**Enclosed bench soldering robot with two work tables**

**Who needs it and why**
- Small electronics plants solder through-hole joints by hand. They want one person to load one table while the machine solders on the other.
- They run and repair the machine themselves, so wear parts should be trade sizes, and control gear must be changeable without realigning an axis.

**Motion**
- Between tool and work: 600 mm across both tables, 300 mm front to back at each table, 100 mm vertical, 360° about the vertical
- Speeds: 800 mm/s horizontal, 300 mm/s vertical, 360°/s turning
- Return to a taught joint within 0.1 mm

**Loads**
- 10 kg on each table, anywhere on its top
- 1 kg carried along with the soldering tool

**Soldering**
- Tip up to 450 °C, leaning 20 to 40° from vertical
- Tip force no more than 3 N, with boards up to 4 mm out of height
- Solder wire of 0.5 to 1.2 mm

**Safety**
- A hand entering a working station from the front stops it; loading the other station does not.
- Opening the rear stops everything.

**Site**
- Bench space 1200 wide, 1000 deep and 1000 mm high, closed; no more than 160 kg
- 220 V single phase, no more than 800 W
- Air at 0.5 to 0.7 MPa through 6 mm tube
- Fume extraction through a 50 mm hose
- Indoor workshop, two shifts, with flux fume and solder splashes

**Business**
- 150 machines a year, middle price class
- The maker is a general machine builder with machining, casting, sheet metal, moulding, welding, painting and electronics assembly, in house or at regional suppliers. It buys motion and control components from the trade.

**Design reasoning**

**1. What the brief loads**

A table with its carriage weighs about 1.3 kg, so 11.3 kg moves at full load. At 800 mm/s that is ½ × 11.3 × 0.8² = 3.6 J to stop. The head is estimated at 8.4 kg, or 9.4 kg with the extra tool load.

**2. Two tables under one fixed bridge**

- A turntable with two stations loses: it cannot turn until loading is finished, so each side waits for the other.
- A bridge travelling over fixed tables loses: it would run over the table being loaded.
- So each table has its own Y slide, 400 mm apart, and the head crosses a fixed bridge. The tool runs from x = -300 to +300. The tables are 172 × 152 mm and span 114 to 286 mm from the middle, so the tool reaches all of both.

**3. Belts for the long axes**

- A screw of 10 mm lead would turn at 4800 rpm for 800 mm/s. A 12 mm screw spanning the X drive's 879 mm would whirl near 1500 rpm.
- A 15 mm wide HTD 3M belt on 24 teeth moves 72 mm a turn, so the motor needs only 667 rpm.
- A 56 mm stepper of 1.9 N·m gives about 165 N peak (1.9/0.01146). Half counts as rated: 82 N moves 11.3 kg at 7.3 m/s².
- The belt is tightened to 90 N a run. At peak pull the slack run keeps 90 - 165/2 = 7.5 N.
- The belt's 180 N would bear on the motor's shaft. Each pulley therefore has its own shaft in two 608 bearings, and the motor drives it through a coupling. X and both Y axes share this drive, the idler and the absorbers.
- If a table runs away, its 3.6 J and the motor's 165 N × 7 mm = 1.2 J meet a 6 J shock absorber.

**4. Guides and bridge**

- Each table runs on two size 12 rails, 54 mm apart. With 100 N at the table's side edge, 86 mm out, the far rail is pulled up by 100 × 59/54 = 109 N. At a corner, also 76 mm from the middle along the rails, the worst of the four blocks bears 25 × (1 + 86/27 + 76/41) = 151 N; long blocks of this size are rated above 3000 N.
- The beam is an aluminium profile 80 mm high and 968 mm long, with two size 15 rails. Counting only a 10 mm web, the head bends it by 92 × 968³/(48 × 69,000 × 427,000) = 0.06 mm. Twist from the overhanging head comes on top.

**5. A head in which only the shaft rises**

- Putting the turning motor on the Z slide would lift its weight at every joint. A 12 mm ball spline separates the motions: a lifting seat moves the shaft, and a belt turns the spline's nut.
- Z uses a 12 × 10 ball screw. The 0.65 N·m motor gives about 360 N peak and 180 N rated; seat, shaft, tool and extra load weigh 21 N. This lead runs back under load, so the motor has a power-off brake.
- R is geared 20 to 60 teeth. Taking 1.7 kg at 80 mm to 360°/s in 0.2 s needs 0.011 × 31 = 0.34 N·m; the belt's rated pull gives 0.5.

**6. A tool that pivots about its tip**

- Iron, needle and camera slide in one arc groove of 74 mm radius, centred on the tip. Changing the lean from 15 to 45° leaves the tip on the R axis.
- The tool hangs on a short slide with 5 mm of give. It weighs 3.9 N, and a spring carries 2.3 N of it, so the tip presses with 1.6 N, rising to 2.6 N at full give.
- In the wire feeder, a sprung roller presses the wire onto a knurled wheel. The roller's groove is 0.25 mm deep, so it still grips 0.5 mm wire.

**7. Guarding without gates**

- A gate would add an opening and closing to each load. Type 4 light curtains stand beside two openings of 435 × 289 mm.
- Openings from the deck up to 437 mm would leave their lowest 115 mm and top 33 mm unwatched, so the front sheet closes both. That leaves a sill 115 - 42 = 73 mm above the table's top to load over; two notches in it clear the Y slides by 3 mm.
- Switches on the beam tell the safety relay which station the tool is over. A broken curtain always stops its own table; it stops the rest unless the tool is over the other station.
- The rear doors and the stop button remove all torque, cut the motor supply and heater, and close the Z brake.
- X, Y and R have no brakes and would coast, so at every stop the controller board first brakes them, and Z with them, through their drivers. X and Y need 0.8/7.3 = 0.11 s and R 0.2 s; the safety relay is set to cut the Y torque after 0.15 s and all else after 0.25 s.

**8. Base, deck and electrics**

- Base and hood are welded from 1.5 mm sheet with tubes behind, which keeps the mass down. Three cross tubes are faced, drilled and reamed after welding; they are the machine's datum.
- The 10 mm deck is five plates, so each Y slide is built and tested on its own plate. Two dowels place each outer plate, one in a hole and one in a slot.
- Silicone fills the seams to keep solder off the electrics.
- The control gear stands on one tray under the deck. Its leads lie in loops, so it draws out by 300 mm still connected.
- The head's power trunk rises in a hollow bridge post, and its signal trunk behind that post. Both follow through a drag chain of 65 mm bend radius.

**Making, at 150 a year**

- Hood, base, brackets and head cover: laser-cut and folded steel; the hood's upper front edge is rolled. No press tools; bends are straight. The large panels are brushed to break their edges.
- Frame members and hose spigot: sawn steel tube, channel and bar, welded and powder coated.
- Y bodies, beam, posts, and the covers of slides and beam: 6063 profiles. Rail seats, shoulders and dowel slots are routed.
- Deck and Z plate: 6061 plate, routed and drilled in jigs.
- Carriages, housings, clamps and holders: 6061, milled, mostly in two or three set-ups.
- Sleeve, idlers and axles: turned. Pulley shafts: cut from ground 8 mm shaft.
- Windows: laser-cut 3 mm acrylic. Springs: coiled stainless wire. Controller board: etched and populated FR4.
- Bought: motors, rails, belts, screw, spline, bearings, absorbers, iron, camera, curtains, supplies, drivers and safety relay.

**Assembly**

1. Weld the base, machine its cross tubes, mask their machined faces and holes, coat it, and fit dowels and feet.
2. Build both Y slides on their plates, and the posts on the side plates. Lower them onto the dowels, screw down and seal.
3. Build the beam with its X drive and bolt it to the posts.
4. Build the head on the bench. Shim the seat in line with the spline, and tighten the floating ball nut at the top of its stroke.
5. Hang the head, then fit the chain and harness.
6. Lower the hood with its windows, doors and monitor. Its slotted holes take up welding error. Then fit the light curtains.
7. Wire the tray on the bench, connect it while drawn out, and close it with four screws.

**Check against the brief**

| Target | Verdict |
|---|---|
| Travels | Met: 600, 300, 100 mm and 360°. About 95 mm of Z lies above the bare table |
| Speeds | To be tested; stepper torque falls with speed, and Z needs 1800 rpm |
| Return within 0.1 mm | To be tested. A full step of a 200-step motor is 0.36 mm, so the drivers are set to 16 microsteps of 0.36/16 = 0.023 mm |
| 10 kg a table, 1 kg with the tool | Met by the sums above, if the 1 kg is clamped to the shaft; on the sprung tool it would add 10 N at the tip |
| 450 °C, 20 to 40° | Met: 15 to 45°, and the iron is ordered with a rating of 450 °C |
| 3 N, 4 mm | To be tested: 2.6 N at 5 mm, before the friction of the slide and the pull of the leads |
| Wire 0.5 to 1.2 mm | To be tested: a needle of 1.2 mm bore would leave 1.2 mm wire no play, so the bore is 1.5 mm, as in the wire guides; 0.5 mm wire can then lie (1.5 - 0.5)/2 = 0.5 mm off its middle, and must get a needle of finer bore if it misses the joint |
| Hand stops a working station | **Missed** in part: the openings end where the beams do, 115 and 404 mm above the deck, and only fingers fit the 21 mm between beams and sheet; but a table at full speed may reach the hand before it stops, as shown below |
| Loading doesn't stop the other station | **Missed** in part: it holds while the tool is over its station, but a hand in the other curtain stops everything when the tool goes to the tip cleaner at x = 0; the tip must be cleaned only as the tool changes stations, if trials allow it |
| Rear stops everything | To be tested: the drivers brake X, Y, Z and R, and torque and heating are cut within 0.25 s; should the braking fail, the axes run on under power until then, X by up to 800 × 0.25 = 200 mm, and X, Y and R then coast to rest, so the safety relay must watch the braking of them all |
| Size | Met: 1080 × 864 × 890 mm over buttons, knobs and air regulator |
| 160 kg | To be weighed; estimates run from 132 to 147 kg, so the changes still asked for here may add 13 kg at most |
| 800 W | Met: (350 + 203 + 7)/0.88 = 640 W |
| Air | Met: regulator for 0.5 to 0.7 MPa with 6 mm fittings |
| Fume hose | Met: of the two 53 mm ports, one has a flange with a 50 mm spigot for the hose, and the other a cap |
| Wear parts of trade sizes | Met for belts, bearings, rails, screw and iron; **missed** for the feed wheel, which is the maker's own part; a trade wheel for the 5 mm shaft must replace it, and the wire's path must move to suit its diameter |
| Two shifts in fume and splashes | To be tested; the long rails are covered and the deck's seams sealed, but the tool's short slide is open and needs a shield |
| Control gear changed without realignment | Met, but the drawn tray tips unless it is propped, and its last 60 mm stays under the ledge until its leads are disconnected; telescopic slides of 360 mm travel must replace its runners, and its leads need 60 mm more slack |
| Middle price | Not costed; parts and labour must be priced for 150 machines a year before release |

Other weak spots:
- No partition stands between the stations, so a hand can reach across. A wall must part the stations, with an interlocked shutter that opens only while the tool is between them; a light curtain there would stand only 114 mm from either table. The feeder reaches 118 mm from the tool's axis and its lead 129 mm, so joints must lie 30 mm in from a table's inner edge for the shutter to close.
- A table at its loading end stands only 72 mm behind the curtain. Should its braking fail, it runs on under power for 0.15 s and then coasts, at worst into its absorber, so the stopping time must be measured against that distance. ISO 13855 asks for at least 100 mm, and braking from 800 mm/s alone for 2000 × 0.11 = 220 mm: hood and base must come forward into what the fume hose leaves of the bench's spare 136 mm. As even 72 + 136 = 208 mm is too little at full speed, the tables must also near the curtain more slowly, and the safety relay must watch that speed. It must watch the braking too, and cut the torque at once if that fails, as its fixed delay would ask for 2000 × 0.15 = 300 mm at any speed.
- X, Y and R have no encoders, so lost steps show only at the next homing. Motors with encoders must replace theirs; the drivers already have the inputs.
- Three rows of screw heads show on the deck.

The model that follows still lacks the wall with its shutter, the greater distance and watched speed behind the curtains, the watched braking, the encoders, the trade feed wheel, the shield for the tool's slide, and the tray's telescopic slides with their longer leads. Its release waits for all of them, for the trials of tip cleaning, and for every other test, the weighing and the costing still open in the table.

design.py (build123d, millimetres) builds the pieces and their assembly, and ends with product, the parts list, where each made piece names the folder of its shop programs. Part 1 of 6:

FILE: design.py
"""Enclosed twin-table soldering robot: X 600, Y1 300, Y2 300, Z 100, R 360 degrees and a wire feed."""

import math
from functools import cache
from types import SimpleNamespace as Sizes

from build123d import *


UP, DOWN, LEFT, RIGHT, FORE, AFT = (0, 0, 1), (0, 0, -1), (-1, 0, 0), (1, 0, 0), (0, -1, 0), (0, 1, 0)
SIDES = (-1, 1)
CUT = Mode.SUBTRACT
PITCH = {3: 0.5, 4: 0.7, 5: 0.8, 6: 1, 8: 1.25, 12: 1.75}  # ISO metric coarse
CLEAR = {3: 3.4, 4: 4.5, 5: 5.5, 6: 6.6, 12: 13}  # ISO 273 clearance holes
CLINCH = {3: (4.2, 6.3, 1.5), 4: (5.4, 7.9, 2)}  # self-clinching nuts: hole, body and height
SHEET = 1.5
DOWEL, DOWEL_L, DOWEL_GRIP, DOWEL_DEEP = 6, 16, 5.97, 9  # dowel pins ISO 2338: pressed into one piece, and a slip fit in the other
DOWEL_SLOT = (DOWEL + 2, DOWEL + 0.02)  # length and width, for the second of two dowels that stand far apart
# Diamond locating pin DIN 6321 C, 6 g6 x 7. With its play, the distance to the round dowel may be 0.04 off each way.
DIAMOND = Sizes(head=5.99, high=7, land=1, flank=30, shank=4, deep=6, grip=3.98, play=0.01)


def grid(across, along):
    return [(a, b) for a in across for b in along]


def both(size, middle=0):
    return (middle - size, middle + size)


def row(count, pitch, middle=0):
    return [middle + (k - (count - 1) / 2) * pitch for k in range(count)]


def ring(radius, angles, middle=(0, 0)):
    return [(middle[0] + radius * math.cos(math.radians(a)), middle[1] + radius * math.sin(math.radians(a))) for a in angles]


# ---------------------------------------------------------------- strokes and pose
X_STROKE, Y_STROKE, Z_STROKE, R_TURN, IRON_GIVE = 600, 300, 100, 360, 5
OVERTRAVEL = 3  # free between the end of a stroke and its stop
Y_HOME = 127  # a table's middle at the loading end
Y_POSE = (0, 207)  # how far the left and the right table have run in
TOOL_X, TOOL_Y, TIP_Z = 203, 330, 248
Z_POSE = 30.5  # above the lower stop, which lies 5 under the work

# ---------------------------------------------------------------- base
HALF, BACK = 540, 740  # half the width, and the depth from the hood's front
INNER = HALF - SHEET
FOOT_H, DECK = 30, 180  # heights above the bench
DECK_T, DECK_FRONT, SEAM = 10, -18.8, 1
DECK_SEAMS = (50, 378)
LEDGE_TOP, LEDGE_RUN, LEDGE_FOOT, LEDGE_RETURN = -20, 35, 110, 20
LEDGE_FRONT, BASE_FRONT = LEDGE_TOP - LEDGE_RUN, -43
BUTTON_X = {"Green": both(198), "Red": row(4, 43)}
STOP_X, BUTTON_HOLE, STOP_HOLE = 473, 16.2, 22.3
TUBE_W, TUBE_H, TUBE_WALL, TUBE_SKIM, TUBE_Y = 30, 40, 4, 0.5, (45, 390, 700)  # cross tubes under the deck, faced after welding
TUBE_RELIEF_L, TUBE_RELIEF_DEEP = 22, 1  # at each end of a cross tube: room for the facing cutter to run out inside the base's sides
LEG, LEG_X = 30, 500
LEG_AT, LEG_H = grid(both(LEG_X), TUBE_Y), DECK - DECK_T + TUBE_SKIM - TUBE_H - FOOT_H - SHEET
DECK_SCREW_X = {"centre": both(30), "station": (75, 353), "side": (398, 465)}
DECK_DOWEL_X, DECK_DOWEL_Y, SEAL_H = {"station": 235, "side": 431}, TUBE_Y[::2], 4
VENT_Y, VENT_Z, VENT_L, VENT_W = row(12, 16, 220), 80, 60, 6
INLET_AT, FAN_AT, AIR_AT, PENDANT_AT, EARTH_AT = (-420, 80), (0, 82), (330, 100), (430, 80), grid((-360, -320, -280), (60,))  # rear wall
FAN, FAN_PITCH, INLET_CUT, INLET_PITCH, AIR_PITCH, AIR_HOLE_X, GROMMET_HOLE = 80, 71.5, (27.5, 47.5), 40, 28, 270, 10
HOOD_LEAD_AT, CURTAIN_DROP_Y, CLEANER_PITCH, CLEANER_HOSE_Y = (-497, 676), 11, 84, 430

# All the electrics stand on one tray, which draws out under the ledge
RUNNER, RUNNER_WALL, RUNNER_Y, RUNNER_X = 15, 2, (-40, 405), LEG_X - LEG / 2
TRAY_T, TRAY_TOP, TRAY_BACK, TRAY_LIP, TRAY_RELIEF, STANDOFF_H, STANDOFF_D = 2, 44, 305, 22, 8, 8, 4.2
TRAY_PLAY = 2  # to each welded runner
TRAY_HALF, TRAY_FOLD_HALF, TRAY_FRONT_HALF, TRAY_FRONT_H = RUNNER_X - RUNNER_WALL - TRAY_PLAY, RUNNER_X - RUNNER - 5, INNER - 2.5, LEDGE_FOOT - TRAY_TOP - 2
TRAY_SILL, TRAY_SCREWS, TRAY_KNOBS, TRAY_EARTH_AT = TRAY_TOP - 5, grid(both(512), (17, 37)), grid(both(200), (24,)), (-60, -10)
BIG_SUPPLY = Sizes(size=(215, 115, 30), holes=grid(both(75), both(25)), thread=4, deep=5)
SMALL_SUPPLY = Sizes(size=(78, 51, 28), holes=grid(both(27.5), (0,)), thread=3, deep=4)
SUPPLIES = {"Motor supply": (BIG_SUPPLY, (-350, 235)), "Logic supply": (BIG_SUPPLY, (-350, 110)), "Video supply": (SMALL_SUPPLY, (-290, 12))}
DRIVER_AT, HEATER_AT, HEATER_FACE = [(x, y) for y in (95, 185) for x in row(3, 125, 90)], (350, -5), ((88, 26), 25)
MODULES = {"Stepper driver": ((118, 76, 34), DRIVER_AT), "Safety relay": ((170, 45, 40), [(185, 268)]), "Heater controller": ((110, 70, 38), [HEATER_AT]),
           "Terminal rail": ((130, 30, 24), [(-165, 30), (-10, 275)]), "Contactor": ((63, 58, 40), [(-195, 255), (-122, 255)]),
           "Motor fuse block": ((110, 40, 30), [(-165, 180)]), "Logic fuse block": ((110, 40, 30), [(-165, 105)])}
VALVE_AT, VALVE_PITCH = (370, 220), 35
CLEANER, CLEANER_WALL, CLEANER_SLOT, CLEANER_SLOT_Y, CLEANER_DIP = (44, 52, 62), 2, (10, 26), 6, 12  # behind the centre post
JET_Z, JET_Y, JET_BORE, JET_DROP = 55, (15, 34), 1.2, 15
BOARD_L, BOARD_W, BOARD_T, BOARD_AT = 160, 100, 1.6, (375, 95)
BOARD_HOLES = grid(both(BOARD_L / 2 - 5), both(BOARD_W / 2 - 5))
AXES = ("Y1", "Y2", "X", "Z", "R", "feed")
BOARD_PORTS = {**{f"{a} driver": (x, 41) for a, x in zip(AXES, row(6, 15, -22))}, "pendant": (31, 41), "heater": (45, 41), "valve": (58, 41),
               "Y1 home": (-60, -41), "Y2 home": (-47, -41), "X home": (-34, -41), "head": (-18, -41), "left curtain": (-2, -41), "right curtain": (11, -41),
               "safety": (24, -41), "panel": (48, -41), "power": (-68, 0)}

# ---------------------------------------------------------------- hood (z from the deck)
HOOD_H, HOOD_R = 710, 60
OPEN_IN, OPEN_OUT, OPEN_R, OPEN_PLAY = 25, 460, 20, 3  # the play is round each Y slide, which passes under the sill
JAMB_W, JAMB_D, JAMB_T, JAMB_H = 50, 20, 2, 450
JAMB_X = (-OPEN_OUT - JAMB_W / 2, 0, OPEN_OUT + JAMB_W / 2)
JAMB_FOOT_T, JAMB_FOOT_Y, JAMB_FOOT_NECK, JAMB_SCREWS = 3, (17, 45), 14, grid(both(14), (35,))
CURTAIN_W, CURTAIN_D, CURTAIN_L, CURTAIN_CAP, CURTAIN_Y, CURTAIN_Z = 25, 28, 307, 9, -21, 106
OPEN_Z = (CURTAIN_Z + CURTAIN_CAP, CURTAIN_Z + CURTAIN_L - CURTAIN_CAP)  # only what the curtains watch is open
CURTAIN_OFF, LEAD_OFF, LEAD_Z, LEAD_HOLE = 12.7, 14, 27, 15  # from a jamb's middle
CURTAINS = [(JAMB_X[0], 1), (0, -1), (0, 1), (JAMB_X[2], -1)]  # the jamb, and the way to the opening
CLIP_T, CLIP_H, CLIP_SCREW = 2, 31, 20  # curtain brackets
CURTAIN_SCREW_Z = (CURTAIN_Z - CLIP_SCREW, CURTAIN_Z + CURTAIN_L + CLIP_SCREW)
CURTAIN_CAP_HOLES, CURTAIN_FLUTES = grid(both(8), both(9)), grid(both(6), both(CURTAIN_D / 2))
MONITOR_W, MONITOR_H, MONITOR_Z, MONITOR_Y, SCREEN, SCREEN_ROOM = 220, 147, 558, (-12, 22), (188, 120, 4), 1.5
VESA = grid(both(37.5), both(37.5))  # VESA 75
FLANGE_W, HOOD_SCREWS = 26, grid((520,), (180, 340, 600))
HOOD_SLOT = (8.5, 6)  # the welded hood is screwed to the deck through slots that lie across the machine
FRAME, SILL_H, SIDE_RAIL, SIDE_RAIL_Z = 25, 30, (10, 25), 97
PANE_T, PANE_LAP, PANE_R = 3, 19, 20
SIDE_PANE, SIDE_PANE_AT = (330, 465), (375, 350)
SIDE_PANE_SCREWS = grid(both(155), row(3, 176)) + grid(both(88), both(223))
DOORWAY_X, DOORWAY_Z, DOOR_Z, DOOR_BAR = 412, (182, 640), 411, (10, 15)
DOOR_X, DOOR_H, DOOR_D = (2, 409), 452, 15
DOOR_PANE, DOOR_PANE_X = (286, 422), 229
DOOR_PANE_SCREWS = grid(both(133), row(3, 149)) + grid(both(62), both(201))
DOOR_SWING = 163
HINGE_X, HINGE_OUT, HINGE_Z, HINGE_ACROSS, HINGE_ALONG, KNOB_X, CATCH_X = 410.5, 6, both(168.5), 17.5, 11.5, 40, 40
PORT_AT, PORT_D, PORT_SCREWS = grid(both(200), (108,)), 53, grid(both(39), both(27))
SPIGOT_D, SPIGOT_L = 50, 40  # for the fume hose
LAMP_L, LAMP_Y, LAMP_SLOT, HOOD_EARTH_AT = 640, 160, 6, (625, 60)
LAMP_STUDS = grid(both(LAMP_L / 2 - 6), (LAMP_Y,))

# ---------------------------------------------------------------- guides, motors and belts
# Miniature profile rails with their blocks
RAIL_9 = Sizes(w=9, h=6.5, waist=7.4, pitch=20, sink=3.5, top=10, gap=2, width=20, length=28.9, steel=18.9, along=10, across=15, deep=3)
RAIL_12 = Sizes(w=12, h=8, waist=10, pitch=25, sink=4.5, top=13, gap=3, width=27, length=45.4, steel=32.4, along=20, across=20, deep=3.5)
RAIL_15 = Sizes(w=15, h=10, waist=12.6, pitch=40, sink=4.5, top=16, gap=4, width=32, length=42.1, steel=26.7, along=20, across=25, deep=4)
NEMA_23 = Sizes(side=56.4, pitch=47.14, pilot=38.1, boss=1.6, shaft=8, reach=21, corner=4)
NEMA_17 = Sizes(side=42.3, pitch=31, pilot=22, boss=2, shaft=5, reach=24, corner=4.5)
AXIS_MOTOR_L, Z_MOTOR_L, R_MOTOR_L, FEED_MOTOR_L = 76, 60, 40, 34
HTD_3M = Sizes(pitch=3, land=0.38, tooth=1.2, back=0.88, root=1.8, tip=1, width=15, groove=2)
GT_2 = Sizes(pitch=2, land=0.25, tooth=0.7, back=0.38, root=1.1, tip=0.5, width=6, groove=1.3)
AXIS_TEETH, BELT_H, PULLEY_FLANGE, PULLEY_HUB = 24, 14, 26, 7.5
BELT_R = AXIS_TEETH * HTD_3M.pitch / (2 * math.pi)
BELT_IN, BELT_OUT = round(BELT_R - HTD_3M.land, 2), round(BELT_R + HTD_3M.back, 2)
PULLEY_FACE, PULLEY_RIM = HTD_3M.width + 1.5, 1.2
IDLER_D, IDLER_SEAT, IDLER_BORE, IDLER_LIP = 19.7, 19.8, 15.99, 13.6  # the bore is 16 N7
AXLE_COLLAR, AXLE_D = 10.5, 8
SLIDE_W, SLIDE_T, SLIDE_ENDS, SLIDE_SCREWS, SLIDE_PLAY = 26, 4, (-16, 54), (21, 35), 6
JACK_BOSS, JACK_Z, JACK_PIN_Y = (16, 10, 12), 8, 60
JAW_L, JAW_LOW, JAW_TOP, JAW_BACK, JAW_SCREWS, JAW_GROOVES = 36, 6, 22.5, -4, grid((3,), both(11)), 12
PULLEY_HUB_Z = (-PULLEY_FACE / 2 - PULLEY_RIM - PULLEY_HUB, -PULLEY_FACE / 2 - PULLEY_RIM)
DRIVE_FACE, DRIVE_SEAT, DRIVE_LIP, DRIVE_ROOM, DRIVE_SHIM, DRIVE_BEARING_W, COUPLING_L, COUPLING_SCREWS = -68, 21.99, 18.5, 26, 1, 7, 25, (5, 20)  # the seats are 22 N7
DRIVE_TOP, DRIVE_COUPLING_Z = BELT_H + PULLEY_HUB_Z[0] - DRIVE_SHIM, DRIVE_FACE + NEMA_23.reach - 12
DRIVE_BEARING_Z = (DRIVE_COUPLING_Z + COUPLING_L + DRIVE_SHIM, DRIVE_TOP - DRIVE_BEARING_W)
PULLEY_SHAFT_Z, PULLEY_SHAFT_FLATS, SHAFT_FLAT, DRIVE_SPACER = (-46, 23), ((-46, -35), (-2, 23)), 3.5, 15
BUMPER_D, BUMPER_H, BUMPER_STUD, BUMPER_Z = 10, 8, 10, 17
STOP_BLOCK, STOP_SCREWS, STOP_SINK = (14, 39, 22.5), (21, 32), 7
# A loaded table at 800 mm/s brings 3.6 J, and its motor 1.2 J more over the absorber's stroke.
ABSORBER = Sizes(d=10, pitch=1, length=46, threaded=41, stroke=7, rod=3)
BELT_STOP, BELT_STOP_POST, BELT_STOP_SCREWS, BELT_STOP_SINK = (16, 42, 10.5), 14, (21, 35), 5
SWITCH_L, SWITCH_W, SWITCH_T, SWITCH_H, SWITCH_PITCH = 25, 12, 4, 16, 19
FLAG_T, FLAG_L, FLAG_LEG, FLAG_Z, FLAG_HOLES = 1, 23, 21, (-7.7, 4.3), (8.5, 16.5)
SWITCH_AHEAD = FLAG_L + 1  # a flag trips its switch 1 past the end of the stroke

# A belt axis has x across it, y from the idler to the motor, and z up from the face that the idler's slide lies on.
Y_AXIS = Sizes(rail=RAIL_12, rail_x=27, seat=5, shoulder=1.5, rail_l=450, rail_holes=18, mid=Y_HOME + Y_STROKE / 2, stroke=Y_STROKE, half=66, block_y=41,
               idler=31, motor=652, switch_side=1, flag_z=22.2, plate=8.5, lead_y=14, absorber_z=16, stop_h=22.5)
X_AXIS = Sizes(rail=RAIL_15, rail_x=24, seat=20, shoulder=2, rail_l=758, rail_holes=19, mid=-16, stroke=X_STROKE, half=70, block_y=45,
               idler=-441, motor=438, switch_side=-1, flag_z=39.7, plate=9, lead_y=-435, absorber_z=19, stop_h=26.5)
for axis in (Y_AXIS, X_AXIS):
    axis.edge = axis.rail_x + axis.rail.w / 2  # the shoulder that a rail is set against
    axis.under = axis.seat + axis.rail.top
    axis.over = axis.under + axis.plate
    axis.rail_screws = grid(both(axis.rail_x), row(axis.rail_holes, axis.rail.pitch, axis.mid))
    axis.blocks = grid(both(axis.rail_x), both(axis.block_y))
    axis.block_screws = [(x + a, y + b) for x, y in axis.blocks for a, b in grid(both(axis.rail.across / 2), both(axis.rail.along / 2))]
    axis.stops = grid((-axis.switch_side * (axis.edge - BELT_STOP[0] / 2),), both(axis.stroke / 2 + OVERTRAVEL + ABSORBER.stroke + axis.half, axis.mid))
    axis.stop_screws = [(x, y + side * along) for (x, y), side in zip(axis.stops, SIDES) for along in BELT_STOP_SCREWS]
    axis.switch = (axis.switch_side * axis.rail_x, axis.mid - axis.stroke / 2 - axis.half - SWITCH_AHEAD)
    axis.switch_screws = grid(axis.switch[:1], both(SWITCH_PITCH / 2, axis.switch[1]))
    axis.flag_screws = [(axis.switch[0] + x, -axis.half, axis.flag_z) for x in FLAG_HOLES]
    axis.motor_screws = grid(both(NEMA_23.pitch / 2), both(NEMA_23.pitch / 2, axis.motor))
    axis.slide_screws = [(0, axis.idler + y) for y in SLIDE_SCREWS]
    axis.pin = (0, axis.idler + JACK_PIN_Y)

# ---------------------------------------------------------------- Y slides
Y_X, Y_HALF, Y_H, Y_ENDS, Y_CAP_T = 200, 52, 30, (-8, 690), 10
Y_BODY_ENDS = (Y_ENDS[0] + Y_CAP_T, Y_ENDS[1] - Y_CAP_T)
Y_FLOOR, Y_SEAT_X, Y_WALL, Y_WALL_H, Y_FENCE, Y_FENCE_H = 4, (20, 36), 41.5, 12, 49.5, 17
Y_PORTS = grid(both(45.5), (7.5,))
Y_BODY_SCREWS, Y_BODY_DOWELS = grid(both(14), (115, 335, 575)), grid((0,), (135, 600))
Y_WINDOW, Y_WINDOW_AT, PULLEY_HOLE = (SLIDE_W + 0.6, 88), (0, Y_AXIS.idler + 22), 28
Y_COVER_T, Y_LIP_T, Y_LIP_Z, Y_COVER_SCREW_X = 2.5, 1.8, 24, both(30)
Y_CHANNEL, Y_RISER, Y_RISER_H, Y_GROOVE_Z = 13.5, (55, 69), 34, 23
BACK_JAW_OUT, BACK_JAW_SCREWS = 20.5, grid((16.6,), both(11))
TABLE_W, TABLE_L, TABLE_T = 172, 152, 8
TABLE_SCREWS, TABLE_GRID, TABLE_DOWELS = grid(both(62), both(45)), grid(row(5, 25), row(3, 25)), [(-37.5, -12.5), (37.5, 12.5)]
WORK_SHEETS, WORK_T, TAPE = ((130, 100), (110, 72)), 0.4, 25

# ---------------------------------------------------------------- bridge
POST_W, POST_L, POST_H, POST_X, POST_Y = 25, 90, 349, 496.5, 465
POST_PORTS, POST_VOID, POST_EYE, HARNESS_Y, SIGNAL_Y, HARNESS_HOLE = both(30), (15, 40), (0, 337, 12), -12, 55, 14
BEAM_HALF, BEAM_L, BEAM_BACK, BEAM_CHANNEL = 40, 2 * POST_X - POST_W, -10, 16
BEAM_Z = DECK + POST_H + BEAM_HALF
BEAM_VOID = [(21, 14), (36, 14), (36, 6), (27.5, 6), (27.5, -4), (21, -4)]
BEAM_PORTS, BEAM_DOWELS, POST_DOWELS = grid(both(33), (-1.5,)), grid(both(10), (-5,)), [(-6, -38), (6, 38)]
BEAM_COVER_Z, BEAM_COVER_T, BEAM_BAND, BEAM_COVER_SCREWS = 47, 3, (17, 1), both(13.5)
END_STEP, END_FOOT = 14, 20
ARM_X, ARM_HALF, ARM_TOP, ARM_SCREWS = (41, 51), 45, 53, grid(both(46), both(26))
X_JAW_X = (-6, 15.5)
SHELF_L, SHELF_W, SHELF_TOP, SHELF_WALL, SHELF_SCREWS = 760, 56, 24, 15, row(3, 340)
CHAIN = Sizes(wide=40, high=20, wall=5, bar=2.5, r=65, pitch=25, run=75, end=36)  # drag chain, 15 x 30 inside
CHAIN_Y, CHAIN_FIXED_X, CHAIN_HOLES, CHAIN_LOW = POST_Y + 41, -213, grid(both(9), (0,)), BEAM_Z + SHELF_TOP + 0.5
# A cam on the head covers a zone switch on the beam for as long as the tool is over that station
ZONE_X, ZONE_Y, ZONE_SWITCH, ZONE_PITCH, ZONE_GAP, ZONE_CAM = both(195), 10, (40, 16, 12), 32, 2, (230, 20)

# ---------------------------------------------------------------- head (origin on the shaft, at the cover's underside)
HEAD_Z, HEAD_X, HEAD_FRONT, HEAD_H, HEAD_R = BEAM_Z - ARM_X[1], (-32, 64), -40, 356, 3
HEAD_MID = sum(HEAD_X) / 2
HEAD_BACK, Z_PLATE_T = POST_Y - ARM_TOP - TOOL_Y, 10
Z_FACE, HEAD_IN = HEAD_BACK - Z_PLATE_T, (HEAD_X[0] + SHEET, HEAD_X[1] - SHEET)
COVER_SCREW_Z, HEAD_SEAM = (60, 325), -18  # the seam is welded and ground
SHAFT_D, NUT_D, NUT_L, GROOVE_D = 12, 21, 35, 3  # ball spline 12
HOUSING_T, LIP, PROUD, RETAINER_T = 18, 4.3, 0.3, 2  # each pair of bearings stands proud, so that its retainer clamps it
RETAINERS = {"Spline": Sizes(seat=37, bore=33, d=53, screws=ring(22.5, (30, 150, 270)), flat=21.5),
             "Seat": Sizes(seat=22, bore=18.5, d=35, screws=ring(14.3, (90, 210, 330)), flat=18),
             "Screw": Sizes(seat=26, bore=21, d=41, screws=ring(17, (90, 210, 330)), flat=21)}
SLEEVE_D, SLEEVE_COLLAR, SLEEVE_Z, SLEEVE_EYE, SPACER_H = 25, 28.6, (1, 38.8), 14, 4.7
SLEEVE_SEAT, SLEEVE_TOP_D, NUT_FLAT = SLEEVE_D + 0.01, SLEEVE_D - 0.02, NUT_D / 2 - 0.5  # 25 k5 in the bearings, and free in the pulley
R_TEETH, R_BELT_Z, R_MOTOR_AT, R_HUB_D, R_HUB_H = (60, 20), 27.5, (40, -16), 37, 7
R_HUB_TOP = R_BELT_Z + 4.5 + R_HUB_H
R_POSTS, R_POST_H, R_PLATE_T, R_PLATE = grid((35, 55), (13,)), 25, 3, ((19, 61.5), (-37.5, 20))
R_MOTOR_Z = HOUSING_T + R_POST_H + R_PLATE_T
VANE_R, VANE_SCREWS, R_SWITCH_Y, R_SWITCH_W, R_SWITCH_GAP = 29.3, ring(15.5, (0, 180)), 26.3, 8, 1
# The seat is set in line with the spline nut at its lowest: in y by a shim, whose thickness is picked to suit, and in x by the play of its four screws, which are tightened last.
SHIM_T, SHIM_L = 0.5, 30
SEAT_LOW, SEAT_T, SEAT_R, SEAT_BACK, SEAT_WEB_T, SEAT_WEB_H, SEAT_BLOCK_Z = 46, 18, 17.5, Z_FACE - RAIL_12.top - SHIM_T, 8.5, 62, 33
SEAT_WING, SEAT_ARM, SEAT_WEB_HALF = (-27, 45), (59, 27), 14.5
SEAT_Z = SEAT_LOW + Z_POSE
Z_RAIL_L, Z_RAIL_Z, Z_PIN, Z_PIN_L, Z_PIN_PROUD = 160, 129, 3, 12, 2.5
Z_RAIL_SCREWS, Z_RAIL_PINS = grid((0,), row(7, RAIL_12.pitch, Z_RAIL_Z)), grid((-(RAIL_12.w + Z_PIN) / 2,), both(62.5, Z_RAIL_Z))
Z_BLOCK_SCREWS = grid(both(RAIL_12.across / 2), both(RAIL_12.along / 2, SEAT_BLOCK_Z))
Z_STOP, BUMPER_POST_AT, BUMPER_POST_H = (-22.5, SEAT_LOW + Z_STROKE + OVERTRAVEL + SEAT_T + BUMPER_H), (-22.5, 52), SEAT_LOW - BUMPER_H - HOUSING_T
Z_SWITCH, Z_FLAG_Y = (7, SEAT_LOW + Z_STROKE + SEAT_WEB_H + SWITCH_AHEAD), SEAT_BACK - 4
SCREW_AT, SCREW_LEAD, SCREW_L, SCREW_Z = (38, 44), 10, 162, 188  # ball screw 12 x 10; its shoulder's height
# The ball nut floats in its bore and finds the screw's line: its screws are tightened with the seat at the top of its stroke.
BALL_NUT_BORE, BALL_NUT_SCREWS = 24.6, ring(16, (45, 135, 225, 315))
MOUNT_HALF, MOUNT_FORE, SCREW_HOUSING_T, Z_MOUNT_T, Z_MOTOR_Z, MOUNT_SCREW_X = 22, 22, 20, 12, 250, both(8.5)
HOUSING_SCREW_X, HOUSING_POCKET = (-22, 55), ((38, 38), (34, 32), 12)
HEAD_LEAD_AT, HEAD_LEAD_HOLE, JUNCTION_AT, JUNCTION_BOX, JUNCTION_HOLES = (-12, 305), 18, (HEAD_MID, 300), (90, 80, 55), grid(both(35), both(45))
# The junction box's glands: thread, side (1 is left), height above its middle, and distance from its back
GLANDS = {"power": (20, 1, -20, 40), "signal": (16, 1, 18, 40), "feed": (12, 1, -25, 14), "wire": (12, 1, 0, 14), "iron": (12, 1, 25, 14), "microscope": (12, -1, 0, 14)}
GLAND_SIZES = {12: (15, 22), 16: (19, 26), 20: (24, 30)}  # across flats, and length
ARM_W, ARM_AT_X, ARM_LEG, ARM_LEG_SCREWS = CHAIN.end, 30, 22, grid(both(10), (14,))  # the chain's arm and the zone cam, on the Z plate's back
CHAIN_ARM_Z, ZONE_CAM_Z = CHAIN_LOW + 2 * CHAIN.r - HEAD_Z, BEAM_Z + BEAM_HALF + ZONE_SWITCH[2] + ZONE_GAP - HEAD_Z
CHAIN_ARM_LEG, CHAIN_ARM_SCREWS, CHAIN_REACH = 40, grid(both(10), (-30,)), CHAIN_Y - TOOL_Y - HEAD_BACK
PLUG_AT, PLUG_CLIP_SCREWS = (-49, 10, 17.5), grid(both(6), (27,))

# Wire feeder (origin on the drive wheel's axis, at the bracket's face)
FEED_AT, FEED_T, FEED_X, FEED_Z = (-96, 27, 135), 3, (-22, 60), (-48, 150)
FEED_LAP, FEED_LAP_Z, FEED_SCREWS = 32, (-22, 95), grid((80,), (0, 80))
FEED_BODY, FEED_POCKET, FEED_BODY_T, FEED_FLOOR = ((-21, 40), (-48, 42)), (26.5, (-38, 34)), 19, 5
WHEEL_D, WHEEL_HUB, WHEEL_Y, WIRE_Y = 16, 12, (-22, -16, -6.5), -13
WIRE_X, ROLLER_X, PIVOT_AT, LEVER_W, SPRING_Z, LEVER_TOP = WHEEL_D / 2 + 0.3, 16, (16, -24), 10, 22, 28
LEVER_Y, LEVER_STEP, LEVER_LIFT, LEVER_TAB = (-14.8, -5.2), -10, 6, 12
ROLLER_GROOVE, GUIDE_L, TUBE_SOCKET = 0.25, 33, (3.1, 10)  # the groove is shallower than 0.5 mm wire, so that the spring's 18 N bear on the wire
# The iron's spring, 0.19 N/mm, carries 2.3 N of the sliding tool's 3.9 N: the tip presses with 1.6 N, and with 2.6 N at the end of its give. Its nut sets that by 0.6 N each way.
SPRINGS = {"Iron": Sizes(wire=0.4, outer=5, coils=12, free=27, fitted=15), "Pinch": Sizes(wire=0.8, outer=6.2, coils=6, free=15.5, fitted=13)}
REEL_AT, REEL_D, REEL_W, REEL_BORE, WIRE_SENSOR_Z = (28, 120), 60, 40, 18.4, 69

# ---------------------------------------------------------------- tool (origin at the iron's tip)
CLAMP_Z, CLAMP_X, CLAMP_HALF, SLIT = (128, 156), (-22, 16), 12, 1.5
CLAMP_LEG, CLAMP_LEG_Z, CLAMP_EAR, CLAMP_EAR_Z, CLAMP_SCREW = (-17, -9), 87, -38, (137, 141), (10.5, 142)
TOOL_RAIL_L, CLAMP_KEY_Z, CLAMP_KEY_TIP, STOP_BOLT_Y, SPRING_ROD_L, SPRING_ROD_IN = 40, 149, 5.65, -8, 45, 7
TOOL_RAIL_Z, TOOL_BLOCK_Z = CLAMP_Z[0] - TOOL_RAIL_L / 2, CLAMP_Z[0] - IRON_GIVE - RAIL_9.length / 2
TOOL_BLOCK_SCREWS = grid(both(RAIL_9.across / 2), both(RAIL_9.along / 2, TOOL_BLOCK_Z))
ARC_X, ARC_T, ARC_R, ARC_ENDS, ARC_TOP, ARC_TOP_HALF, ARC_SLOT_R = CLAMP_LEG[0] - RAIL_9.top, 10, (60, 94), (-38, 56), 125, 15, 74
TICK_ANGLES, TICK_R, TICK_DEEP = range(15, 46, 5), (82, 90), 0.3
HOLDER_T, COLLAR_D, COLLAR_T = 12, 24, 6
TONGUE_W, TONGUE_H, ARC_GROOVE = 6, 2.8, (6.05, 3)  # each holder's tongue runs in the plate's groove
HOLDERS = {"Iron": Sizes(angle=30, bore=16, half=12, end=18, screws=6), "Microscope": Sizes(angle=-28, bore=12, half=9, end=14, screws=4.2),
           "Needle": Sizes(angle=-12, bore=6, half=8, end=-4, screws=4.2)}
NEEDLE_LEAN, NEEDLE_BACK, NEEDLE_CHEEK, SWIVEL = 8, -19.5, 4, (6.5, -5, 5)  # the swivel's half width, front and half height

# ---------------------------------------------------------------- frames of the subassemblies
HOOD = Pos(0, 0, DECK)
Y_FRAMES = [Pos(side * Y_X, 0, DECK) for side in SIDES]
X_FRAME = Plane((0, POST_Y, BEAM_Z), UP, FORE).location
HEAD = Pos(TOOL_X, TOOL_Y, HEAD_Z)
FEEDER = HEAD * Pos(FEED_AT)
TOOL = Pos(TOOL_X, TOOL_Y, TIP_Z)
PANEL = Pos(0, LEDGE_TOP - LEDGE_RUN / 2, DECK - LEDGE_RUN / 2) * Rot(45, 0, 0)


# ================================================================ features
HOLES = []  # the hole table: every hole that has been drawn, for the drilling programs


def on_x(x, points):
    return [(x, a, b) for a, b in points]


def on_y(y, points):
    return [(a, y, b) for a, b in points]


def on_z(z, points):
    return [(a, b, z) for a, b in points]


def moved(points, by):
    return [tuple(a + b for a, b in zip(p, by)) for p in points]


def facing(points, way):
    """Places whose z points along way."""
    return [Plane(p, z_dir=way).location for p in points]


def block(x, y, z, mode=Mode.ADD):
    with Locations((min(x), min(y), min(z))):
        Box(max(x) - min(x), max(y) - min(y), max(z) - min(z), align=Align.MIN, mode=mode)


def rods(points, way, d, length, mode=Mode.ADD):
    with Locations(*facing(points, way)):
        Cylinder(d / 2, length, align=(Align.CENTER, Align.CENTER, Align.MIN), mode=mode)


def rod(d, z, mode=Mode.ADD):
    rods([(0, 0, min(z))], UP, d, max(z) - min(z), mode)


def drill(points, way, d, depth, kind="plain", **more):
    """Holes from points along way. Kinds: plain, reamed, bored, tapped, counterbored, countersunk."""
    rods(points, way, d, depth, CUT)
    HOLES.extend(Sizes(at=tuple(p), way=tuple(way), d=d, depth=depth, kind=kind, **more) for p in points)


def tap(points, way, d, depth, blind=False, fine=None):
    pitch = fine or PITCH[d]
    core = round(d - pitch + 0.01, 1)
    drill(points, way, d, depth, "tapped", core=core, pitch=pitch, run=3 * pitch * blind)
    if blind:
        rods(points, way, core, depth + 3 * pitch, CUT)


def dowel_holes(points, way, depth=None, grip=False, play=0):
    """Reamed holes that grip a dowel or let it slip; blind if no depth is given."""
    drill(points, way, DOWEL_GRIP if grip else DOWEL + play, depth or DOWEL_DEEP, "reamed", blind=not depth)
    if not depth:
        with Locations(*facing(points, way)), Locations((0, 0, DOWEL_DEEP)):
            Cone(DOWEL / 2 - 0.1, 0, 0.3 * (DOWEL - 0.2), align=(Align.CENTER, Align.CENTER, Align.MIN), mode=CUT)  # the drill's point


def counterbore(points, way, d, depth, sink):
    drill(points, way, CLEAR[d], depth, "counterbored", head=2 * d + 0.2, sink=sink)
    rods(points, way, 2 * d + 0.2, sink, CUT)


def countersink(points, way, d, depth):
    head = round(2.24 * d, 2)  # ISO 10642
    drill(points, way, CLEAR[d], depth, "countersunk", head=head)
    with Locations(*facing(points, way)):
        Cone(head / 2, CLEAR[d] / 2, (head - CLEAR[d]) / 2, align=(Align.CENTER, Align.CENTER, Align.MIN), mode=CUT)


def outline(plane, points, holes=(), radius=0, corners=None):
    """A polygon on plane; radius rounds the corners listed, or all."""
    with BuildSketch(plane) as shape:
        with BuildLine():
            Polyline(*points, close=True)
        make_face()
        if radius:
            picked = [Vector(*points[k]) for k in corners or range(len(points))]
            fillet([v for v in shape.vertices() if any((Vector(v) - p).length < 1e-4 for p in picked)], radius)
        for hole in holes:
            with BuildLine():
                Polyline(*hole, close=True)
            make_face(mode=CUT)
    return shape.sketch


def rounded(plane, places, size, radius):
    with BuildSketch(plane) as shape:
        with Locations(*map(tuple, places)):
            RectangleRounded(*size, radius)
    return shape.sketch


def slots(plane, places, length, width, turn=0):
    with BuildSketch(plane) as shape:
        with Locations(*map(tuple, places)):
            SlotOverall(length, width, rotation=turn)
    return shape.sketch


def band(plane, centre, radius, width):
    with BuildSketch(plane) as shape:
        with Locations(centre):
            Circle(radius + width / 2)
            Circle(radius - width / 2, mode=CUT)
    return shape.sketch


def folded(plane, face, t=SHEET, r=None):
    """The section of a folded sheet: face is one of its faces, the metal lies to the left of it, r is the inner radius."""
    points = [Vector(*p) for p in face]
    ways = [(b - a).normalized() for a, b in zip(points, points[1:])]
    lefts = [Vector(-w.Y, w.X) for w in ways]
    shifts = [lefts[0], *((a + b) / (1 + a.dot(b)) for a, b in zip(lefts, lefts[1:])), lefts[-1]]
    other = [p + s * t for p, s in zip(points, shifts)]
    with BuildSketch(plane) as shape:
        with BuildLine():
            Polyline(*points, *other[::-1], close=True)
        make_face()
        for k, (a, b) in enumerate(zip(ways, ways[1:]), 1):
            inner, outer = (other[k], points[k]) if a.cross(b).Z > 0 else (points[k], other[k])
            for corner, radius in ((inner, r or t), (outer, (r or t) + t)):
                fillet(shape.vertices().sort_by_distance(corner)[0], radius)
    return shape.sketch


def turned(profile):
    """The half section of a round piece, from (radius, z) points."""
    return outline(Plane.XZ, profile)


def mirrored(half):
    return half + [(-x, z) for x, z in half[::-1]]


def port(x, y, d):
    """A screw port in a profile, at the core size of its thread."""
    return ring((d - PITCH[d]) / 2, range(0, 360, 30), (x, y))


def across_y(y):
    """The plane with x and z as its axes at y; it extrudes to the front."""
    return Plane.XZ.offset(-y)


# ================================================================ base
def make_base_floor():
    with BuildPart() as floor:
        extrude(folded(Plane.YZ, [(BASE_FRONT, LEDGE_FOOT), (BASE_FRONT, FOOT_H), (BACK, FOOT_H), (BACK, DECK)]), INNER, both=True)
        drill(on_z(FOOT_H, LEG_AT), UP, CLEAR[12], SHEET)
        block(both(RUNNER_X + 1), (BASE_FRONT, BASE_FRONT + SHEET), (TRAY_SILL, LEDGE_FOOT), CUT)  # for the tray
        drill(on_y(BASE_FRONT, moved(TRAY_SCREWS, (0, TRAY_TOP))), AFT, CLINCH[4][0], SHEET)
        # Rear wall: mains inlet, fan, air, pendant socket and earth studs
        extrude(rounded(across_y(BACK), [INLET_AT], INLET_CUT, 1), SHEET, mode=CUT)
        drill(on_y(BACK, grid(both(INLET_PITCH / 2, INLET_AT[0]), INLET_AT[1:])), FORE, CLINCH[3][0], SHEET)
        for x in row(7, 10):
            extrude(slots(across_y(BACK), [(FAN_AT[0] + x, FAN_AT[1])], 2 * round(math.sqrt(37**2 - x**2)), 6, 90), SHEET, mode=CUT)
        drill(on_y(BACK, moved(grid(both(FAN_PITCH / 2), both(FAN_PITCH / 2)), FAN_AT)), FORE, CLEAR[4], SHEET)
        drill(on_y(BACK, grid(both(AIR_PITCH / 2, AIR_AT[0]), AIR_AT[1:])), FORE, CLEAR[4], SHEET)
        drill(on_y(BACK, [(AIR_HOLE_X, AIR_AT[1])]), FORE, GROMMET_HOLE, SHEET)
        drill(on_y(BACK, [PENDANT_AT]), FORE, BUTTON_HOLE, SHEET)
        drill(on_y(BACK, EARTH_AT), FORE, 4, SHEET)
    return floor.part


def make_ledge():
    with BuildPart() as ledge:
        extrude(folded(Plane.YZ, [(LEDGE_TOP, DECK), (LEDGE_FRONT, DECK - LEDGE_RUN), (LEDGE_FRONT, LEDGE_FOOT), (LEDGE_FRONT + LEDGE_RETURN, LEDGE_FOOT)]), INNER, both=True)
        for places, d in ((BUTTON_X["Green"], BUTTON_HOLE), (BUTTON_X["Red"], BUTTON_HOLE), ((STOP_X,), STOP_HOLE)):
            drill([(PANEL * Pos(x, 0, 0)).position for x in places], -Plane(PANEL).z_dir, d, SHEET)
    return ledge.part


def make_base_side():
    with BuildPart() as side:
        extrude(outline(Plane.YZ, [(LEDGE_TOP, DECK), (LEDGE_FRONT, DECK - LEDGE_RUN), (LEDGE_FRONT, LEDGE_FOOT), (BASE_FRONT, LEDGE_FOOT), (BASE_FRONT, FOOT_H),
                                   (BACK, FOOT_H), (BACK, DECK)], radius=2 * SHEET, corners=(1, 2, 4, 5)), SHEET, dir=RIGHT)
        extrude(slots(Plane.YZ, grid(VENT_Y, (VENT_Z,)), VENT_L, VENT_W, 90), SHEET, mode=CUT)  # air inlet
    return side.part


def square_tube(w, h, wall, length):
    """Welded tube along z, w along x and h along y."""
    with BuildPart() as tube:
        with BuildSketch():
            RectangleRounded(w, h, 1.5 * wall)
            RectangleRounded(w - 2 * wall, h - 2 * wall, 0.5 * wall, mode=CUT)
        extrude(amount=length / 2, both=True)
    return tube.part


DECK_SCREW_ROW = [*DECK_SCREW_X["centre"], *(side * x for side in SIDES for x in DECK_SCREW_X["station"] + DECK_SCREW_X["side"])]
DECK_DOWEL_ROW = [side * x for side in SIDES for x in DECK_DOWEL_X.values()]
TUBES = {"Cross tube": (TUBE_W, TUBE_H, TUBE_WALL, 2 * INNER),
         "Header rail": (FRAME, FRAME, SHEET, 2 * INNER),
         "Corner post": (FRAME, FRAME, SHEET, HOOD_H - 3 * SHEET),
         "Rear sill": (FRAME, SILL_H, SHEET, 2 * (INNER - FRAME)),
         "Side rail": (*SIDE_RAIL, 1, BACK - 2 * SHEET - FRAME),
         "Door jamb": (*DOOR_BAR, SHEET, DOORWAY_Z[1] - DOORWAY_Z[0])}


def make_cross_tube():
    """The three tubes are the machine's datum: they are faced, drilled and reamed together, in the welded base."""
    top, wall = TUBE_H / 2 - TUBE_SKIM, TUBE_WALL - TUBE_SKIM
    with BuildPart() as tube:
        add(square_tube(*TUBES["Cross tube"]))
        block(both(TUBE_W), (top, TUBE_H), both(INNER), CUT)
        for side in SIDES:
            block(both(TUBE_W), (top - TUBE_RELIEF_DEEP, TUBE_H), both(TUBE_RELIEF_L, side * INNER), CUT)
        tap([(0, top, z) for z in DECK_SCREW_ROW], FORE, 4, wall)
        dowel_holes([(0, top, z) for z in DECK_DOWEL_ROW], FORE, wall, grip=True)
    return tube.part


def make_runner():  # a channel in which the tray slides
    length = RUNNER_Y[1] - RUNNER_Y[0]
    with BuildPart() as runner:
        block(both(RUNNER / 2), (0, RUNNER), (0, length))
        block(both(RUNNER / 2 - RUNNER_WALL), (RUNNER_WALL, RUNNER), (0, length), CUT)
    return runner.part


def make_leg():
    with BuildPart() as leg:
        block(both(LEG / 2), both(LEG / 2), (0, LEG_H))
        tap([(0, 0, 0)], UP, 12, 32, blind=True)
    return leg.part


DECK_BACK = BACK - SHEET - SEAM / 2


def deck_plate(x, screw_x):
    with BuildPart() as plate:
        block(x, (DECK_FRONT, DECK_BACK), (-DECK_T, 0))
        countersink(on_z(0, grid(screw_x, TUBE_Y)), DOWN, 4, DECK_T)
    return plate.part


def deck_dowel_seats(x):
    """The front dowel places a plate on the base. The rear one stands in a slot, and only sets its direction."""
    front, rear = grid((x,), DECK_DOWEL_Y)
    dowel_holes(on_z(0, [front]), DOWN, DECK_T)
    extrude(slots(Plane.XY, [rear], *DOWEL_SLOT, 90), -DECK_T, mode=CUT)


def make_centre_plate():
    with BuildPart() as plate:
        add(deck_plate(both(DECK_SEAMS[0] - SEAM / 2), DECK_SCREW_X["centre"]))
        drill(on_z(0, [*grid(both(LEAD_OFF), (CURTAIN_DROP_Y,)), (0, CLEANER_HOSE_Y)]), DOWN, 10, DECK_T)
        tap(on_z(0, grid((0,), both(CLEANER_PITCH / 2, TOOL_Y))), DOWN, 4, DECK_T)
        tap(on_z(0, JAMB_SCREWS), DOWN, 5, DECK_T)  # for the centre post's foot
    return plate.part


def station_plate(side):
    """Its origin lies on its Y slide's middle line."""
    with BuildPart() as plate:
        add(deck_plate([side * (x - Y_X) for x in (DECK_SEAMS[0] + SEAM / 2, DECK_SEAMS[1] - SEAM / 2)], [side * (x - Y_X) for x in DECK_SCREW_X["station"]]))
        dowel_holes(on_z(0, [Y_AXIS.pin, *Y_BODY_DOWELS]), DOWN, DECK_T, grip=True)
        deck_dowel_seats(side * (DECK_DOWEL_X["station"] - Y_X))
        drill([(0, Y_AXIS.motor, 0)], DOWN, NEMA_23.pilot + 0.1, DECK_T, "bored")  # for the drive housing's spigot
        tap(on_z(0, Y_AXIS.motor_screws + Y_AXIS.slide_screws + Y_BODY_SCREWS), DOWN, 4, DECK_T)
        drill([(Y_AXIS.switch[0], Y_AXIS.lead_y, 0)], DOWN, 9, DECK_T)
    return plate.part


def make_left_station_plate():
    return station_plate(-1)


def make_right_station_plate():
    return station_plate(1)


def side_plate(side):
    with BuildPart() as plate:
        add(deck_plate([side * (DECK_SEAMS[1] + SEAM / 2), side * (INNER - SEAM / 2)], [side * x for x in DECK_SCREW_X["side"]]))
        drill(on_z(0, [(side * POST_X, POST_Y + y) for y in POST_PORTS]), DOWN, CLEAR[6], DECK_T)
        drill([(side * POST_X, POST_Y + HARNESS_Y, 0)], DOWN, HARNESS_HOLE, DECK_T)
        if side < 0:
            drill(on_z(0, [(-POST_X, POST_Y + SIGNAL_Y), HOOD_LEAD_AT]), DOWN, HARNESS_HOLE, DECK_T)
        drill([(side * (JAMB_X[2] - LEAD_OFF), CURTAIN_DROP_Y, 0)], DOWN, 10, DECK_T)
        tap(on_z(0, [(side * x, y) for x, y in HOOD_SCREWS + moved(JAMB_SCREWS, (JAMB_X[2], 0))]), DOWN, 5, DECK_T)
        deck_dowel_seats(side * DECK_DOWEL_X["side"])
        dowel_holes(on_z(0, moved(POST_DOWELS, (side * POST_X, POST_Y))), DOWN, DECK_T)
    return plate.part


def make_left_side_plate():
    return side_plate(-1)


def make_right_side_plate():
    return side_plate(1)


def make_seam_sealant():
    """It fills the deck's four seams and the gap behind the ledge, so that no solder falls on the electrics."""
    with BuildPart() as sealant:
        extrude(outline(Plane.YZ, [(LEDGE_TOP, 0), (DECK_FRONT, LEDGE_TOP - DECK_FRONT), (DECK_FRONT, 0)]), INNER - SEAM / 2, both=True)
        for x in DECK_SEAMS:
            for side in SIDES:
                block(both(SEAM / 2, side * x), (DECK_FRONT, DECK_BACK), (-SEAL_H, -0.3))
    return sealant.part


def module_holes(size):
    return grid(both(size[0] / 2 - 4), (0,))


SUPPLY_SCREWS = {d: [p for case, at in SUPPLIES.values() if case.thread == d for p in moved(case.holes, at)] for d in (3, 4)}
MODULE_SCREWS = [p for size, places in MODULES.values() for at in places for p in moved(module_holes(size), at)]
VALVE_SCREWS = grid(both(VALVE_PITCH / 2, VALVE_AT[0]), VALVE_AT[1:])


def make_tray():  # a drawer, whose front closes the base and shows the heater controller's display and keys
    front, (window, height) = BASE_FRONT - TRAY_T, HEATER_FACE
    with BuildPart() as tray:
        extrude(folded(Plane.YZ, [(front, TRAY_FRONT_H), (front, -TRAY_T), (TRAY_BACK, -TRAY_T), (TRAY_BACK, TRAY_LIP)], TRAY_T), TRAY_FOLD_HALF, both=True)
        block(both(TRAY_HALF), (BASE_FRONT + TRAY_RELIEF, TRAY_BACK - TRAY_T - TRAY_RELIEF), (-TRAY_T, 0))
        block(both(TRAY_FRONT_HALF), (front, BASE_FRONT), (TRAY_RELIEF, TRAY_FRONT_H))
        extrude(rounded(across_y(BASE_FRONT), [(HEATER_AT[0], height)], [s + 1 for s in window], 1), TRAY_T, mode=CUT)
        drill(on_y(front, TRAY_SCREWS), AFT, CLEAR[4], TRAY_T)
        drill(on_y(front, TRAY_KNOBS), AFT, CLEAR[5], TRAY_T)
        for d, places in SUPPLY_SCREWS.items():
            drill(on_z(0, places), DOWN, CLEAR[d], TRAY_T)
        drill(on_z(0, moved(BOARD_HOLES, BOARD_AT)), DOWN, STANDOFF_D, TRAY_T)
        drill([(*TRAY_EARTH_AT, 0)], DOWN, 4, TRAY_T)
        tap(on_z(0, MODULE_SCREWS + VALVE_SCREWS), DOWN, 3, TRAY_T)
    return tray.part


def make_controller_board():
    with BuildPart() as board:
        block(both(BOARD_L / 2), both(BOARD_W / 2), (0, BOARD_T))
        drill(on_z(0, BOARD_HOLES), UP, 3.2, BOARD_T)
    return board.part


# ================================================================ hood
def make_hood_front():
    """Front and roof in one sheet."""
    with BuildPart() as front:
        extrude(folded(Plane.YZ, [(BACK - SHEET, HOOD_H), (0, HOOD_H), (0, 0)], r=HOOD_R - SHEET), INNER, both=True)
        openings = grid(both((OPEN_IN + OPEN_OUT) / 2), (sum(OPEN_Z) / 2,))
        extrude(rounded(across_y(SHEET), openings, (OPEN_OUT - OPEN_IN, OPEN_Z[1] - OPEN_Z[0]), OPEN_R), SHEET, mode=CUT)
        for side in SIDES:  # notches for the Y slides
            block(both(Y_HALF + OPEN_PLAY, side * Y_X), (0, SHEET), (0, Y_H + OPEN_PLAY), CUT)
        extrude(rounded(across_y(SHEET), [(0, MONITOR_Z)], (MONITOR_W + 2, MONITOR_H + 2), 2), SHEET, mode=CUT)
        drill([(x + way * LEAD_OFF, 0, LEAD_Z) for x, way in CURTAINS], AFT, GROMMET_HOLE, SHEET)
        drill([(x + way * CURTAIN_OFF, 0, z) for x, way in CURTAINS for z in CURTAIN_SCREW_Z], AFT, CLEAR[4], SHEET)
        drill(on_z(HOOD_H, LAMP_STUDS), DOWN, 3, SHEET)
    return front.part

def hood_side(side):
    """Its origin lies on the outer face; the foot flange points inward."""
    inward = (-side, 0, 0)
    with BuildPart() as wall:
        extrude(outline(Plane.YZ, [(0, 2 * SHEET), (BACK, 2 * SHEET), (BACK, HOOD_H), (0, HOOD_H)], radius=HOOD_R, corners=(3,)), SHEET, dir=inward)
        foot = [(-side * FLANGE_W, 0), (0, 0), (0, 4 * SHEET)][::side]
        extrude(folded(across_y(BACK - SHEET), foot), BACK - 2 * SHEET, dir=FORE)
        extrude(rounded(Plane.YZ, [SIDE_PANE_AT], [s - 2 * PANE_LAP for s in SIDE_PANE], PANE_R), SHEET, dir=inward, mode=CUT)
        drill(on_x(0, moved(SIDE_PANE_SCREWS, SIDE_PANE_AT)), inward, 3, SHEET)  # for press-in studs
        if side < 0:
            drill([(0, *HOOD_EARTH_AT)], inward, 4, SHEET)
        extrude(slots(Plane.XY, [(side * (x - HALF), y) for x, y in HOOD_SCREWS], *HOOD_SLOT), SHEET, mode=CUT)
    return wall.part


def make_left_hood_side():
    return hood_side(-1)


def make_right_hood_side():
    return hood_side(1)


WALL_HINGE_SCREWS = grid(both(HINGE_X + HINGE_ACROSS), [DOOR_Z + z + dz for z in HINGE_Z for dz in both(HINGE_ALONG)])
DOOR_HINGE_SCREWS = grid((HINGE_X - HINGE_ACROSS,), [z + dz for z in HINGE_Z for dz in both(HINGE_ALONG)])
CAP_SCREWS = [p for at in PORT_AT for p in moved(PORT_SCREWS, at)]


def make_hood_back():
    with BuildPart() as back:
        block(both(INNER), (-SHEET, 0), (0, HOOD_H))
        block(both(DOORWAY_X), (-SHEET, 0), DOORWAY_Z, CUT)
        drill(on_y(0, PORT_AT), FORE, PORT_D, SHEET)
        drill(on_y(0, CAP_SCREWS), FORE, CLINCH[3][0], SHEET)
        drill(on_y(0, WALL_HINGE_SCREWS), FORE, CLEAR[5], SHEET)
    return back.part


def make_front_jamb():
    """Channel behind each of the three front posts, its web to the front."""
    with BuildPart() as jamb:
        block(both(JAMB_W / 2), (0, JAMB_D), (0, JAMB_H))
        block(both(JAMB_W / 2 - JAMB_T), (JAMB_T, JAMB_D), (0, JAMB_H), CUT)
        drill(on_y(0, grid(both(LEAD_OFF), (LEAD_Z,))), AFT, LEAD_HOLE, JAMB_T)
        drill(on_y(0, grid(both(CURTAIN_OFF), CURTAIN_SCREW_Z)), AFT, CLINCH[4][0], JAMB_T)
    return jamb.part


def make_jamb_foot():
    """Welded into a jamb and screwed to the deck; the curtains' leads pass beside its neck."""
    (step, back), half, neck, web = JAMB_FOOT_Y, JAMB_W / 2 - JAMB_T, JAMB_FOOT_NECK / 2, SHEET + JAMB_T
    with BuildPart() as foot:
        extrude(outline(Plane.XY, mirrored([(neck, web), (neck, step), (half, step), (half, back)]), radius=4, corners=(3, 4)), JAMB_FOOT_T, dir=UP)
        extrude(slots(Plane.XY, JAMB_SCREWS, *HOOD_SLOT), JAMB_FOOT_T, mode=CUT)
    return foot.part


def make_header_rail():  # ties the three jambs to both side walls
    return square_tube(*TUBES["Header rail"])


def make_corner_post():
    return square_tube(*TUBES["Corner post"])


def make_rear_sill():
    return square_tube(*TUBES["Rear sill"])


def make_side_rail():
    return square_tube(*TUBES["Side rail"])


def make_door_jamb():
    return square_tube(*TUBES["Door jamb"])


CATCH_SCREW_X = [side * CATCH_X + x for side in SIDES for x in both(14)]


def make_door_rail():
    with BuildPart() as rail:
        block(both(DOOR_BAR[1] / 2), both(DOOR_BAR[0] / 2), both(DOORWAY_X + DOOR_BAR[0]))
        tap([(-DOOR_BAR[1] / 2, 0, z) for z in CATCH_SCREW_X], RIGHT, 3, 6, blind=True)  # for the catches
    return rail.part


def make_door():
    """A pan with its flanges to the inside; its origin lies on the outer face, midway between the two doors."""
    half, edge = DOOR_H / 2, 2 * SHEET
    with BuildPart() as door:
        extrude(folded(Plane.XY, [(DOOR_X[1], -DOOR_D), (DOOR_X[1], 0), (DOOR_X[0], 0), (DOOR_X[0], -DOOR_D)]), half - edge - SHEET, both=True)
        extrude(folded(Plane.YZ.offset(DOOR_X[0] + edge + SHEET), [(-DOOR_D, -half), (0, -half), (0, half), (-DOOR_D, half)]), DOOR_X[1] - DOOR_X[0] - 2 * (edge + SHEET), dir=RIGHT)
        extrude(rounded(across_y(0), [(DOOR_PANE_X, 0)], [s - 2 * PANE_LAP for s in DOOR_PANE], PANE_R), SHEET, mode=CUT)
        drill(on_y(0, moved(DOOR_PANE_SCREWS, (DOOR_PANE_X, 0))), FORE, 3, SHEET)  # for press-in studs
        drill(on_y(0, DOOR_HINGE_SCREWS + [(KNOB_X, 0)]), FORE, CLEAR[5], SHEET)
    return door.part


def pane(size, screws):
    with BuildPart() as sheet:
        extrude(rounded(Plane.XY, [(0, 0)], size, PANE_R), PANE_T)
        drill(on_z(0, screws), UP, 4, PANE_T)  # wide, so that the acrylic can grow
    return sheet.part


def make_side_window():
    return pane(SIDE_PANE, SIDE_PANE_SCREWS)


def make_door_window():
    return pane(DOOR_PANE, DOOR_PANE_SCREWS)


def port_plate(bore=0):
    """Covers a fume port from outside."""
    with BuildPart() as plate:
        extrude(rounded(Plane.XY, [(0, 0)], [2 * s + 14 for s in PORT_SCREWS[-1]], 6), SHEET)
        drill(on_z(0, PORT_SCREWS), UP, CLEAR[3], SHEET)
        if bore:
            drill([(0, 0, 0)], UP, bore, SHEET)
    return plate.part


def make_port_cap():
    return port_plate()


def make_hose_flange():
    return port_plate(SPIGOT_D - 2 * SHEET)


def make_hose_spigot():  # welded to the flange; the fume hose is pushed over it
    with BuildPart() as spigot:
        rod(SPIGOT_D, (0, SPIGOT_L))
        rod(SPIGOT_D - 2 * SHEET, (0, SPIGOT_L), CUT)
    return spigot.part


def make_monitor_bracket():
    wide, deep = MONITOR_W / 2 + 6, MONITOR_Y[1]
    with BuildPart() as bracket:
        extrude(folded(Plane.XY, [(-wide - 24, SHEET), (-wide, SHEET), (-wide, deep), (wide, deep), (wide, SHEET), (wide + 24, SHEET)]), 50, both=True)
        drill(on_y(deep, VESA), AFT, CLEAR[4], SHEET)
        drill([(0, deep, 0)], AFT, 24, SHEET)
    return bracket.part


CLIP_CAP_SCREWS = moved([p for p in CURTAIN_CAP_HOLES if p[1] < 0], (0, CURTAIN_Y))


def make_curtain_bracket():
    """Its origin lies on the hood's face, level with the bar's end."""
    with BuildPart() as bracket:
        extrude(folded(Plane.YZ, [(CURTAIN_Y - CURTAIN_D / 2, 0), (0, 0), (0, CLIP_H)], CLIP_T), CURTAIN_W / 2, both=True)
        drill([(0, 0, CLIP_SCREW)], FORE, CLEAR[4], CLIP_T)
        extrude(slots(across_y(0), grid(both(7.5), (CLIP_SCREW - 3,)), 12, 3.5, 90), CLIP_T, mode=CUT)
        drill([(0, CURTAIN_Y, 0)], UP, 13, CLIP_T)
        drill(on_z(0, CLIP_CAP_SCREWS), UP, CLEAR[3], CLIP_T)
    return bracket.part


# ================================================================ pieces of all three belt axes
IDLER_Z = both(PULLEY_FACE / 2 + PULLEY_RIM, BELT_H)
IDLER_PROFILE = [(IDLER_BORE / 2 + 0.3, IDLER_Z[0]), (PULLEY_FLANGE / 2, IDLER_Z[0]), (PULLEY_FLANGE / 2, IDLER_Z[0] + PULLEY_RIM), (IDLER_D / 2, IDLER_Z[0] + PULLEY_RIM),
                 (IDLER_D / 2, IDLER_Z[1] - PULLEY_RIM), (PULLEY_FLANGE / 2, IDLER_Z[1] - PULLEY_RIM), (PULLEY_FLANGE / 2, IDLER_Z[1]), (IDLER_LIP / 2, IDLER_Z[1]),
                 (IDLER_LIP / 2, IDLER_SEAT), (IDLER_BORE / 2, IDLER_SEAT), (IDLER_BORE / 2, IDLER_Z[0] + 0.3)]
